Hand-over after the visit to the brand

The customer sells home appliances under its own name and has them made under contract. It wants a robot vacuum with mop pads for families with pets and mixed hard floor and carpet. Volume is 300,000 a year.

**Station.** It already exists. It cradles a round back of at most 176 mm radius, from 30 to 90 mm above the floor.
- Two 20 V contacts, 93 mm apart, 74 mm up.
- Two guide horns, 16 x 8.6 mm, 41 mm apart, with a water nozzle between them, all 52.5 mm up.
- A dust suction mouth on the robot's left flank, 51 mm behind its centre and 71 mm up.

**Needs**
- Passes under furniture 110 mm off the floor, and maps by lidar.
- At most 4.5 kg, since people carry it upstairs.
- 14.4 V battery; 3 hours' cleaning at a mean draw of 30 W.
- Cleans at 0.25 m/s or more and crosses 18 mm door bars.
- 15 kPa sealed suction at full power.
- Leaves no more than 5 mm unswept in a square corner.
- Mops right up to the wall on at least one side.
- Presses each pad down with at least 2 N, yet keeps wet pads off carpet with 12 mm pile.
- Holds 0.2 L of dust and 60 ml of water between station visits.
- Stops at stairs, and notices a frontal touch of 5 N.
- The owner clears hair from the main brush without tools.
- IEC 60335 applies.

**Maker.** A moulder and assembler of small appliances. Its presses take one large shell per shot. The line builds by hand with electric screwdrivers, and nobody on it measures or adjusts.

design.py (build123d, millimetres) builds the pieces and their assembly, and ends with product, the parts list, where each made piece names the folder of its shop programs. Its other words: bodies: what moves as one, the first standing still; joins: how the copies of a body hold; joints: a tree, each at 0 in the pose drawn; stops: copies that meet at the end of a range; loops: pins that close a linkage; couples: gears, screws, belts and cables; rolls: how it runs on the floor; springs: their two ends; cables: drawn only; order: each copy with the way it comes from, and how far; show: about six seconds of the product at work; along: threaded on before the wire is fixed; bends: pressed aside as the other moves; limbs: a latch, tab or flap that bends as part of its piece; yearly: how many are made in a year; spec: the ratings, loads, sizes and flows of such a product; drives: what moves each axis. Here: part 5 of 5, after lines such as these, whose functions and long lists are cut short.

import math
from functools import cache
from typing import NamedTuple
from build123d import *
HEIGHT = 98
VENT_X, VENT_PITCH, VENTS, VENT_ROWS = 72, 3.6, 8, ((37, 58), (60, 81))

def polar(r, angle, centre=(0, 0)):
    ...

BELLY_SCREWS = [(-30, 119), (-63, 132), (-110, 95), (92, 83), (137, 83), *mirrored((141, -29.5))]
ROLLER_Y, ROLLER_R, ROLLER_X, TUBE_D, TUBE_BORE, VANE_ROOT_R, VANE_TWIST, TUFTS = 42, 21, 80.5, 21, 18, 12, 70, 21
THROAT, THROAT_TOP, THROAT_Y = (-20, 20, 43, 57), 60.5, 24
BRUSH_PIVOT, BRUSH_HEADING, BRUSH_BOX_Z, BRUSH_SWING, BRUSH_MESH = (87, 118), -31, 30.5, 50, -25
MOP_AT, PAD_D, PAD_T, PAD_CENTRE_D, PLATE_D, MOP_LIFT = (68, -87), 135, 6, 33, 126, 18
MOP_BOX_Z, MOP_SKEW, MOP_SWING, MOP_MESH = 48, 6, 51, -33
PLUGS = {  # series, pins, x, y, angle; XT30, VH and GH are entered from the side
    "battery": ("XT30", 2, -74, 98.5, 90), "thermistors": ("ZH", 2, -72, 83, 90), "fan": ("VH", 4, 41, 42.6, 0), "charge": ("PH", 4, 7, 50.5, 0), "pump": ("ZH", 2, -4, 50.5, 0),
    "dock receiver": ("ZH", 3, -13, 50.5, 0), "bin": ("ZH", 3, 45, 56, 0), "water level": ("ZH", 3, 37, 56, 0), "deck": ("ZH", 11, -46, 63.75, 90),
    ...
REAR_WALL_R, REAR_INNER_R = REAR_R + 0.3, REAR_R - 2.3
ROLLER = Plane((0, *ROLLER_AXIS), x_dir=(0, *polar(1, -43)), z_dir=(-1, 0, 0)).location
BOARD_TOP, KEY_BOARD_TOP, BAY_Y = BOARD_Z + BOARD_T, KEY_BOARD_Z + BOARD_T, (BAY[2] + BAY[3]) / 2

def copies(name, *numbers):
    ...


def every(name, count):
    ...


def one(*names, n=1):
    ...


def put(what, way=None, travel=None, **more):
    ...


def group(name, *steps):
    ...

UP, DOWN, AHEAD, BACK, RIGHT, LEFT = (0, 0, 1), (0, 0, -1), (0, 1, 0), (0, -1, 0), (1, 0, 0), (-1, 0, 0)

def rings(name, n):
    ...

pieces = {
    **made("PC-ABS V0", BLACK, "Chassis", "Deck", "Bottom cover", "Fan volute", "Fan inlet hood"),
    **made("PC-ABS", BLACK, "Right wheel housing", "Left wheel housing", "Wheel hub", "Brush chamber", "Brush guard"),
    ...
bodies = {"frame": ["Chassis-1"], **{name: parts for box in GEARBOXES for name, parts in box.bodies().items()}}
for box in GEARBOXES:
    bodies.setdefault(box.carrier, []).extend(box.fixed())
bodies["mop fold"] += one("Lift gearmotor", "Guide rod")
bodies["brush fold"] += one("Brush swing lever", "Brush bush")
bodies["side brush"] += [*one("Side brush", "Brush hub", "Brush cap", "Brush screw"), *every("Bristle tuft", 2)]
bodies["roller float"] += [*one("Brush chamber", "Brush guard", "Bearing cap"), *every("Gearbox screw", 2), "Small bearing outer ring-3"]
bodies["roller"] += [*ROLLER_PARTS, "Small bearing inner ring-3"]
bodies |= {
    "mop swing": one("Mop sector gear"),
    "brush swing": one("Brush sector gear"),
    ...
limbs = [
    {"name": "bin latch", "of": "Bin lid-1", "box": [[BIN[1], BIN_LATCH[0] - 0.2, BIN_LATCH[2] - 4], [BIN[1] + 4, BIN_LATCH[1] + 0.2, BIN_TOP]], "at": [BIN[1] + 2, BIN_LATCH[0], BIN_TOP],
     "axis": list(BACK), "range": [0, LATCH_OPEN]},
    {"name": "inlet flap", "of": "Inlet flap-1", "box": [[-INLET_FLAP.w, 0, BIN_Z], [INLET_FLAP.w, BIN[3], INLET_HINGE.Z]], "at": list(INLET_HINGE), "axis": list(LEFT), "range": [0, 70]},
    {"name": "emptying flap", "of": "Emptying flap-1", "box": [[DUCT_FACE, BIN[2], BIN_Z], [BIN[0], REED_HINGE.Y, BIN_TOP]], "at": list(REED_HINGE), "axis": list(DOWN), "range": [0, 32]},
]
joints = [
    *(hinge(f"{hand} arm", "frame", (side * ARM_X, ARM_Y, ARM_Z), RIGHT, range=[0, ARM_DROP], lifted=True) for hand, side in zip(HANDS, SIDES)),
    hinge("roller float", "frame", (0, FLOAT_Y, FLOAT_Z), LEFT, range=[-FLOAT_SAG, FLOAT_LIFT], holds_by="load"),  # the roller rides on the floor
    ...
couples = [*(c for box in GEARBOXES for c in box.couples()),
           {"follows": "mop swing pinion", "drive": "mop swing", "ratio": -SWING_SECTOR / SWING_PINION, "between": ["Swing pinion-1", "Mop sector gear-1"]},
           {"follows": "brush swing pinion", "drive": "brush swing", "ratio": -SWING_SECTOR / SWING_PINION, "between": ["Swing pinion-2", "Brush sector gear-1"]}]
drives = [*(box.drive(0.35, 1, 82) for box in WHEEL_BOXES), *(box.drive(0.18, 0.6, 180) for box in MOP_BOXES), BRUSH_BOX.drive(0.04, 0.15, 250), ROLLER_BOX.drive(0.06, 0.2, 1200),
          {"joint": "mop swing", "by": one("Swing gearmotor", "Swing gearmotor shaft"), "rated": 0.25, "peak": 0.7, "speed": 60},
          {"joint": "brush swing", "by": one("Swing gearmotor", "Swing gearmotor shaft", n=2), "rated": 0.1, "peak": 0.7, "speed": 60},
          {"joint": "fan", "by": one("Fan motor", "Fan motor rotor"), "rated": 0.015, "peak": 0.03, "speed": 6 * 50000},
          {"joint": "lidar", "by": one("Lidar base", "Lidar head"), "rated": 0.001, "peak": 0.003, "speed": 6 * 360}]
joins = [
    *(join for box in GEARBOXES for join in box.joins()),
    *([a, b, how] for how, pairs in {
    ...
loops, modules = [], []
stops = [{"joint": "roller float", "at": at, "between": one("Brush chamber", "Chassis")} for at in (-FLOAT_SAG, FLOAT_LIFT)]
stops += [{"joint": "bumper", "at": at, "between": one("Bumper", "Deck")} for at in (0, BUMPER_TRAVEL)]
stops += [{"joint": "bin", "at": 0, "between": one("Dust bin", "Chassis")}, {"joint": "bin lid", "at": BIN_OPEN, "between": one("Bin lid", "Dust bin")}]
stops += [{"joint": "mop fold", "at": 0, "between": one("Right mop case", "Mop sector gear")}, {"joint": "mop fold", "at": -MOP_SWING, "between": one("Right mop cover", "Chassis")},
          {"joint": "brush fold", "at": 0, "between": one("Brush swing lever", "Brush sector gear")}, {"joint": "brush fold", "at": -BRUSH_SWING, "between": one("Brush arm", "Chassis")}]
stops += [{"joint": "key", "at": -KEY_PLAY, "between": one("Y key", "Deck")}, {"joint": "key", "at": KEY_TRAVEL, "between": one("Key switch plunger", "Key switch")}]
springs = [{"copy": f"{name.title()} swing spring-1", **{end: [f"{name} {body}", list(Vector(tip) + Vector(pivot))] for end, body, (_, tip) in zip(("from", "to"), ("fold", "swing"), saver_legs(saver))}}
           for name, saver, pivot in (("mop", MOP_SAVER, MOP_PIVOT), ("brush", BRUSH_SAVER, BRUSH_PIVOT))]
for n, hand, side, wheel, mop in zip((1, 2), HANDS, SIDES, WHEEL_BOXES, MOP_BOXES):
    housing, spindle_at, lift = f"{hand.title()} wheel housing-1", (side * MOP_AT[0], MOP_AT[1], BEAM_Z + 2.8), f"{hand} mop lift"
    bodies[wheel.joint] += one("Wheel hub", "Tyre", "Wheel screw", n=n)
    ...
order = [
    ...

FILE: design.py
    group("main board", put("Main board-1"), put("Navigation module-1", UP, 10), put("Heat sink-1", UP, 10)), put("@main board", UP, 40), put(every("Board screw", 4), UP, 30),
    group("deck", put("Deck-1"), put("Y key-1", DOWN, 20), group("key board", put("Key board-1"), put(one("Key switch", "Key switch plunger"), UP, 10)), put("@key board", DOWN, 20),
          put(every("Key board screw", 3), DOWN, 20), put(["Power switch-1", *copies("Lid magnet", 5, 6, 7, 8)], UP, 25),
          *(put(one("Microswitch", "Microswitch lever", n=n), UP, 10) for n in (3, 4)), put(copies("Switch screw", 3, 4), UP, 15)),
    put("@deck", UP, 60), put(every("Deck screw", 8), UP, 60), put(every("Bumper spring", 2), UP, 20),
    group("bumper", put("Bumper-1"), put("Front window-1", BACK, 20), put(one("Long bumper strip", "Short bumper strip"), DOWN, 10)),
    put("@bumper", UP, 90), put(every("Wide washer", 4), UP, 15), put(copies("Pivot screw", 3, 4, 5, 6), UP, 20),

    group("battery", put("Battery-1"), put("Battery foam-1", UP, 10)), put("@battery", DOWN, 70),
    put("Bottom cover-1", DOWN, 40), put(every("Belly screw", len(BELLY_SCREWS)), DOWN, 25),
    group("roller", put("Roller tube-1"), put("Roller vanes-1", RIGHT, 165), put("Drive plug-1", LEFT, 20), put("Idler plug-1", RIGHT, 20),
          *(put(f"Bristle row-{k}", tuple((ROLLER * Rot(Z=a + 45 + VANE_TWIST / 2)).x_axis.direction), 30) for k, a in ((1, 0), (2, 180))),
          put(rings("Small bearing", 3), RIGHT, 10), put("Bearing cap-1", RIGHT, 15)),
    {"put": ["@roller"], "path": [[5.9, 0, 0], [0, 0, -60]]}, put("Brush guard-1", DOWN, 30),
    group("side brush", put([*every("Bristle tuft", 2), "Brush hub-1"]), put("Side brush-1", DOWN, 20)), put("@side brush", DOWN, 20), put("Brush screw-1", DOWN, 20), put("Brush cap-1", DOWN, 10),
    *(step for n in (1, 2) for step in (group(f"mop {n}", put(f"Mop plate-{n}"), put(f"Mop magnet-{n}", UP, 15), put(f"Pad centre-{n}", DOWN, 10), put(f"Mop pad-{n}", DOWN, 10)), put(f"@mop {n}", DOWN, 20))),
    group("bin", put("Dust bin-1"), put("Bin magnet-1", DOWN, 10), put("Inlet flap-1", UP, 60), put("Filter-1", BACK, 20), put("Emptying flap-1", LEFT, 10),
          group("bin lid", put("Bin lid-1"), put("Bin gasket-1", DOWN, 20)), put("@bin lid", UP, 20), put("Bin hinge pin-1", BACK, 20), put("Bin hinge pin-2", AHEAD, 20)),
    put("@bin", UP, 70),
    group("lid", put("Lid-1"), put(every("Lid magnet", 4), DOWN, 10)), put("@lid", UP, 20),
]


def plug_at(name):
    """Where a lead leaves its plug on the main board."""
    series, _, x, y, angle = PLUGS[name]
    return (*polar(8.6, angle - 90, (x, y)), BOARD_TOP + 4.5) if series == "VH" else (x, y, BOARD_TOP + {"XH": 7, "PH": 6, "ZH": 4.5, "U.FL": 1.3}[series])


def laid(body, d, corners):
    """Points and directions along straight runs, joined by bends of 3.5 diameters."""
    points = [Vector(p) for p in corners]
    ways = [(b - a).normalized() for a, b in zip(points, points[1:])]
    through = [(points[0], ways[0])]
    for corner, u, v in zip(points[1:], ways, ways[1:]):
        half, radius = math.radians(u.get_angle(v)) / 2, 3.5 * d
        middle = corner + (v - u).normalized() * radius * (1 / math.cos(half) - 1)
        through += [(corner - u * radius * math.tan(half), u), *([(middle, (u + v).normalized())] if half > 0.4 else []), (corner + v * radius * math.tan(half), v)]
    through.append((points[-1], ways[-1]))
    return [[body, [round(c, 2) for c in p], [round(c, 3) for c in way]] for k, (p, way) in enumerate(through) if k == 0 or (p - through[k - 1][0]).length > 0.3]


def cable(d, finish, *corners, then=None):
    """A lead on the frame; then: the moving body that it flexes across to, and its corners there."""
    return {"d": d, "finish": finish, "through": laid("frame", d, corners) + (laid(then[0], d, then[1:]) if then else [])}


# Rails: the battery gives 14.4 V, 11 A on carpet and 17 A for the moment that every bridge is at its limit, through two AWG16 wires, an XT30 plug (15 A, 30 A peak), a 15 A fuse and the
#   main MOSFET, which the rocker switches, to the motor rail VM. From the station's 20 V on the two plates a BQ24650 charges it with 1.8 A to 16.8 V, by itself and even when it is flat.
#   An AP63205 makes 5 V, 2 A for the speaker and, behind a load switch, the navigation module, lidar and camera; an AMS1117 makes 3.3 V, 0.5 A for the controller, encoders and sensors.
# Motors on VM, each on a bridge with a current limit and on the plug of its name. With an encoder, on a DRV8871: wheels 1 A, swings and lifts 0.4 A. Without, on a DRV8870 whose shunt
#   tells the controller of a jam: roller 2.5 A, mops 1.5 A, side brush 0.65 A. The fan (7 A on AWG18) has its own driver, with PWM and tacho wires; the pump (0.1 A) has a low-side MOSFET.
#   A sleeved lead has a core for every pin of its plug, the encoders' too.
# Inputs of the controller: four cliff sensors and the carpet sensor (ADC), edge sensor (UART), dock receiver, two bump and two drop switches, key, bin sensor, water level, a thermistor.
#   Lidar (UART), camera (USB), antenna and the key board's microphones go to the navigation module.
#   The rocker cuts all drives; the key or a dropped wheel stops them, a missing bin the fan, a full tank the station's filling.
# The five TUBE lines are 2 x 3.6 silicone water hoses, pushed over their barbs, and stand here among the cables
PLUS, MINUS, SLEEVE, TUBE = "#b02018 rubber", "#16161a rubber", "black rubber", "#e4ecee rubber"
cables = [
    cable(3.6, TUBE, (30.2, -138.6, 41), (27.5, -136.4, 41), (-6.5, -130, 39.5), (-35, -123, 38), (-37, -123, 38)),  # water from the tank to the pump
    cable(3.6, TUBE, (48.4, -139.4, 51.6), (50, -138.3, 51.6), (80, -129, 51.2), (80, -129, 38.7)),  # water to the right pad
    cable(3.6, TUBE, (30.2, -138.6, 51.6), (27.1, -136, 51.6), (-16, -129.5, 49), (-30, -106, 53.7), (-30, -106, 38.7)),  # water to the left pad
    cable(3.6, TUBE, (0, -158, 60.5), (0, -158, 72.5), (-29, -138, 75), (-37, -138, 75)),  # water from the station to the tank
    cable(3.6, TUBE, (-37, -130, 80), (-19.5, -130, 80), (-13, -157, 63.2), (-13, -157, 38.7)),  # overflow from the tank, out through the floor
    cable(4.6, SLEEVE, plug_at("fan"), (41, 30, 73.5), (53.5, 4.5, 73.5), (52.5, -68, 72), (14.5, -66, 46), (8.7, -82, 46)),  # fan
    cable(2.6, PLUS, (-81.5, 96, 71.6), (-91, 96, 71.6), (-91.5, 89.5, 24.6), (-71, 89.5, 24.6)),  # battery plus
    cable(2.6, MINUS, (-81.5, 101, 71.6), (-90.5, 101, 71.6), (-93, 95.5, 24.6), (-71, 95.5, 24.6)),  # battery minus
    cable(1.6, SLEEVE, plug_at("thermistors"), (-72, 83, 91), (-95.5, 89.5, 57), (-92.5, 92.5, 24.6), (-71, 92.5, 24.6)),  # thermistors
    cable(2.8, SLEEVE, plug_at("deck"), (-46, 63.8, 85.5), (-84, 10, 72.5), (-43, 16, 79.5), (16, 44.9, 83.2), (16, 54.4, 83.2)),  # deck, with a loop that lets it be plugged in before the deck goes down
    cable(2.4, SLEEVE, plug_at("right wheel"), (77.5, 63, 85.5), (84, 36, 79.5), (81.7, 62.9, 46), (90.7, 62.9, 46), then=("right arm", (92.2, 62.9, 46), (92.7, 62.9, 46))),  # right wheel
    cable(2.4, SLEEVE, plug_at("left wheel"), (-77.5, 63, 95), (-88.5, 47.5, 76.5), (-79.7, 62.9, 46), (-90.7, 62.9, 46), then=("left arm", (-92.2, 62.9, 46), (-92.7, 62.9, 46))),  # left wheel
    cable(2.4, SLEEVE, plug_at("roller"), (-75, 50, 86.5), (-62, 37, 81.5), then=("roller float", (-51.5, 19, 69), (-51.5, 16.5, 60))),  # roller
    cable(2.4, SLEEVE, plug_at("right mop"), (27, 50.5, 83.5), (82, -3.5, 83.5), (152.7, -58.6, 80), (117, -51, 80), then=("mop fold", (93.9, -40.5, 80), (83, -28.3, 80))),  # right mop
    cable(2.4, SLEEVE, plug_at("right lift"), (56, 50.5, 85), (76.5, 30, 76), (99.5, -34, 76.5), (99.6, -34.5, 76.5), then=("mop fold", (101.7, -57.9, 76.5), (100.9, -62.8, 76.5), (96.5, -79.5, 48), (97.7, -88.1, 41))),  # right lift
    cable(2.4, SLEEVE, plug_at("side brush"), (35.3, 108.5, 83.5), (87, 118, 74.5), (87, 118, 67), then=("brush fold", (87, 118, 63.5), (87, 118, 62.8))),  # side brush
    cable(2.4, SLEEVE, plug_at("left mop"), (-65, 50.5, 81.5), (-62.5, 39.5, 84.5), (-65.5, -25.5, 80), (-65.5, -26, 80)),  # left mop
    cable(2.4, SLEEVE, plug_at("left lift"), (-54, 50.5, 83), (-66.5, 9, 78), (-91.5, -28.5, 58.5), (-96, -60, 49), (-98, -86.1, 40.5), (-97.7, -88.1, 40.5)),  # left lift
    cable(2.4, SLEEVE, plug_at("mop swing"), (68.2, 50.5, 82.5), (130, -34, 76), (139, -69.5, 49), (131.6, -66.5, 36.7)),  # mop swing
    cable(2.4, SLEEVE, plug_at("brush swing"), (78, 102, 84.5), (111, 95.5, 75.5), (123.9, 100.8, 40.8), (117.6, 103.7, 36.7)),  # brush swing
    cable(1.6, PLUS, (4.5, 50.5, 75), (4.5, 50.5, 80.5), (55.5, 4, 82), (41.8, -151, 80.6), (44.9, -162.1, 80.6)),  # right charging plate
    cable(1.6, MINUS, (9.5, 50.5, 75), (9.5, 50.5, 81), (50.5, 8.5, 78.5), (50.5, -56, 79), (4.5, -141.5, 79.5), (-44.1, -159.2, 80.6), (-44.9, -162.1, 80.6)),  # left charging plate
    cable(1.8, SLEEVE, plug_at("dock receiver"), (-13, 50.5, 80.5), (54.5, 8, 76.5), (50.5, -56.5, 77), (0, -164.5, 74), (0, -166, 74)),  # dock receiver
    cable(2.4, SLEEVE, plug_at("pump"), (-4, 50.5, 79.5), (60.5, 1.5, 85), (39, -146, 75.2), (39, -146, 69.7)),  # pump
    cable(1.8, SLEEVE, plug_at("water level"), (37, 56, 79.5), (45, 39.5, 80.5), (58, -0.5, 71), (50, -60.5, 51.5), (-10, -85, 50.5), (-41.5, -100, 52), (-41.5, -109.5, 77), (-48, -109.5, 77)),  # water level
    cable(1.8, SLEEVE, plug_at("bin"), (45, 56, 81), (50, 42, 80.5), (52, 2.2, 42.7), (52, 2.2, 39.7)),  # bin
    cable(1.6, SLEEVE, plug_at("right drop"), (78, 74.5, 79.5), (122, 48, 77), (132.4, 41.7, 73.9)),  # right drop
    cable(1.6, SLEEVE, plug_at("left drop"), (-78, 74.5, 79.5), (-125.5, 46, 76), (-132.4, 41.7, 73.9)),  # left drop
    cable(2.4, SLEEVE, plug_at("right cliff"), (78, 82, 82), (121, 47, 83), (135.5, 37.5, 76.5), (154.5, 35.9, 75.7), (154.5, 35.9, 30.7)),  # right cliff
    cable(2.4, SLEEVE, plug_at("front right cliff"), (52, 108.5, 81), (36, 110, 88.5), (45.4, 154.3, 46.2), (45.4, 154.3, 30.7)),  # front right cliff
    cable(2.4, SLEEVE, plug_at("front left cliff"), (-54.5, 108.5, 80.5), (-41.5, 118, 84), (-45.4, 154.3, 42.2), (-45.4, 154.3, 30.7)),  # front left cliff
    cable(2.4, SLEEVE, plug_at("left cliff"), (-78, 82, 83), (-120, 48, 82), (-132, 38.5, 77), (-153, 35.5, 75.5), (-154.5, 35.9, 68.2), (-154.5, 35.9, 30.7)),  # left cliff
    cable(2.4, SLEEVE, plug_at("carpet"), (42, 108.5, 87.5), (43, 124.5, 79), (50, 132, 33.2), (50, 132, 30.7)),  # carpet
    cable(2.4, SLEEVE, plug_at("edge"), (72, 83, 83), (133.5, 34.5, 77), (155, 24, 76.5), (155, 24, 68)),  # edge
    cable(2.4, SLEEVE, plug_at("speaker"), (-73, 108.5, 82.5), (-89, 111.5, 81.5), (-92, 114, 41.2), (-92, 114, 40.7)),  # speaker
    cable(2.4, SLEEVE, plug_at("lidar"), (-35, 108.5, 78), (-26.5, 117, 87), (0, 114, 67.5), (0, 120, 61.5)),  # lidar
    cable(2.4, SLEEVE, plug_at("camera"), (-45, 108.5, 81), (-37, 121.5, 83), (-45.5, 134, 51), (-30, 145.5, 48), (-30, 150, 48)),  # camera
    cable(1.1, SLEEVE, plug_at("antenna"), (29.5, 111, 70.3), (-4.5, 115.5, 77), (-72, 148.5, 67)),  # antenna
    cable(1.6, SLEEVE, (30.6, 66, 83.2), (37.1, 66, 83.2), (68.5, 29.4, 73.5), (68.5, 26.4, 73.5)),  # rocker
    cable(1.6, SLEEVE, (30.6, 86, 83.2), (33.1, 86, 83.2), (53.5, 104, 85), (65, 106.3, 90.9), (66.5, 106.3, 90.9)),  # right bump switch
    cable(1.6, SLEEVE, (-30.6, 86, 83.2), (-33.1, 86, 83.2), (-53.5, 104, 85), (-65, 106.3, 90.9), (-66.5, 106.3, 90.9)),  # left bump switch
]


def working(seconds, **moves):
    """The brushes, pads, fan and lidar after so many seconds of cleaning."""
    turns = {"roller": 500, "side brush": -400, "right mop": 240, "left mop": -240, "lidar": 360, "fan": 900}
    return {**{joint: rate * seconds for joint, rate in turns.items()}, **{name.replace("_", " "): value for name, value in moves.items()}}


product = {
    "name": "Robot vacuum and mop with embedded lidar",
    "yearly": 300000,
    "pieces": pieces,
    "bodies": bodies,
    "joins": joins,
    "joints": joints,
    "limbs": limbs,
    "stops": stops,
    "loops": loops,
    "couples": couples,
    "springs": springs,
    "bends": [*map(list, zip(every("Microswitch lever", 4), one("Right arm cover", "Left arm cover", "Bumper", "Bumper"))), one("Bellows", "Brush chamber")],
    "drives": drives,
    "cables": cables,
    "rolls": {"along": list(AHEAD), "wheels": [["right wheel", "Tyre-1"], ["left wheel", "Tyre-2"], ["caster wheel", "Caster roller-1"]]},
    "order": order,
    "show": [{"move": working(1.5, roll=150), "seconds": 1.5, "steady": True},
             {"move": working(3, roll=300, mop_swing=MOP_SWING, brush_swing=BRUSH_SWING), "seconds": 1.5, "steady": True},
             {"move": working(4.5, roll=450, mop_swing=0, brush_swing=0), "seconds": 1.5, "steady": True},
             {"move": working(6, roll=600, right_mop_lift=MOP_LIFT, left_mop_lift=MOP_LIFT), "seconds": 1.5, "steady": True}],
    "spec": {"size": [351, 353, HEIGHT], "grams": 4000, "volts": 14.4, "watts": 30, "run_hours": 3,
             "flows": [{"of": "air", "in": [0, THROAT_Y + 6, (THROAT[2] + THROAT[3]) / 2], "out": [*polar(REAR_INNER_R - 14, -59), VENT_ROWS[1][0] + 3], "open": {"inlet flap": 70}}]},
}
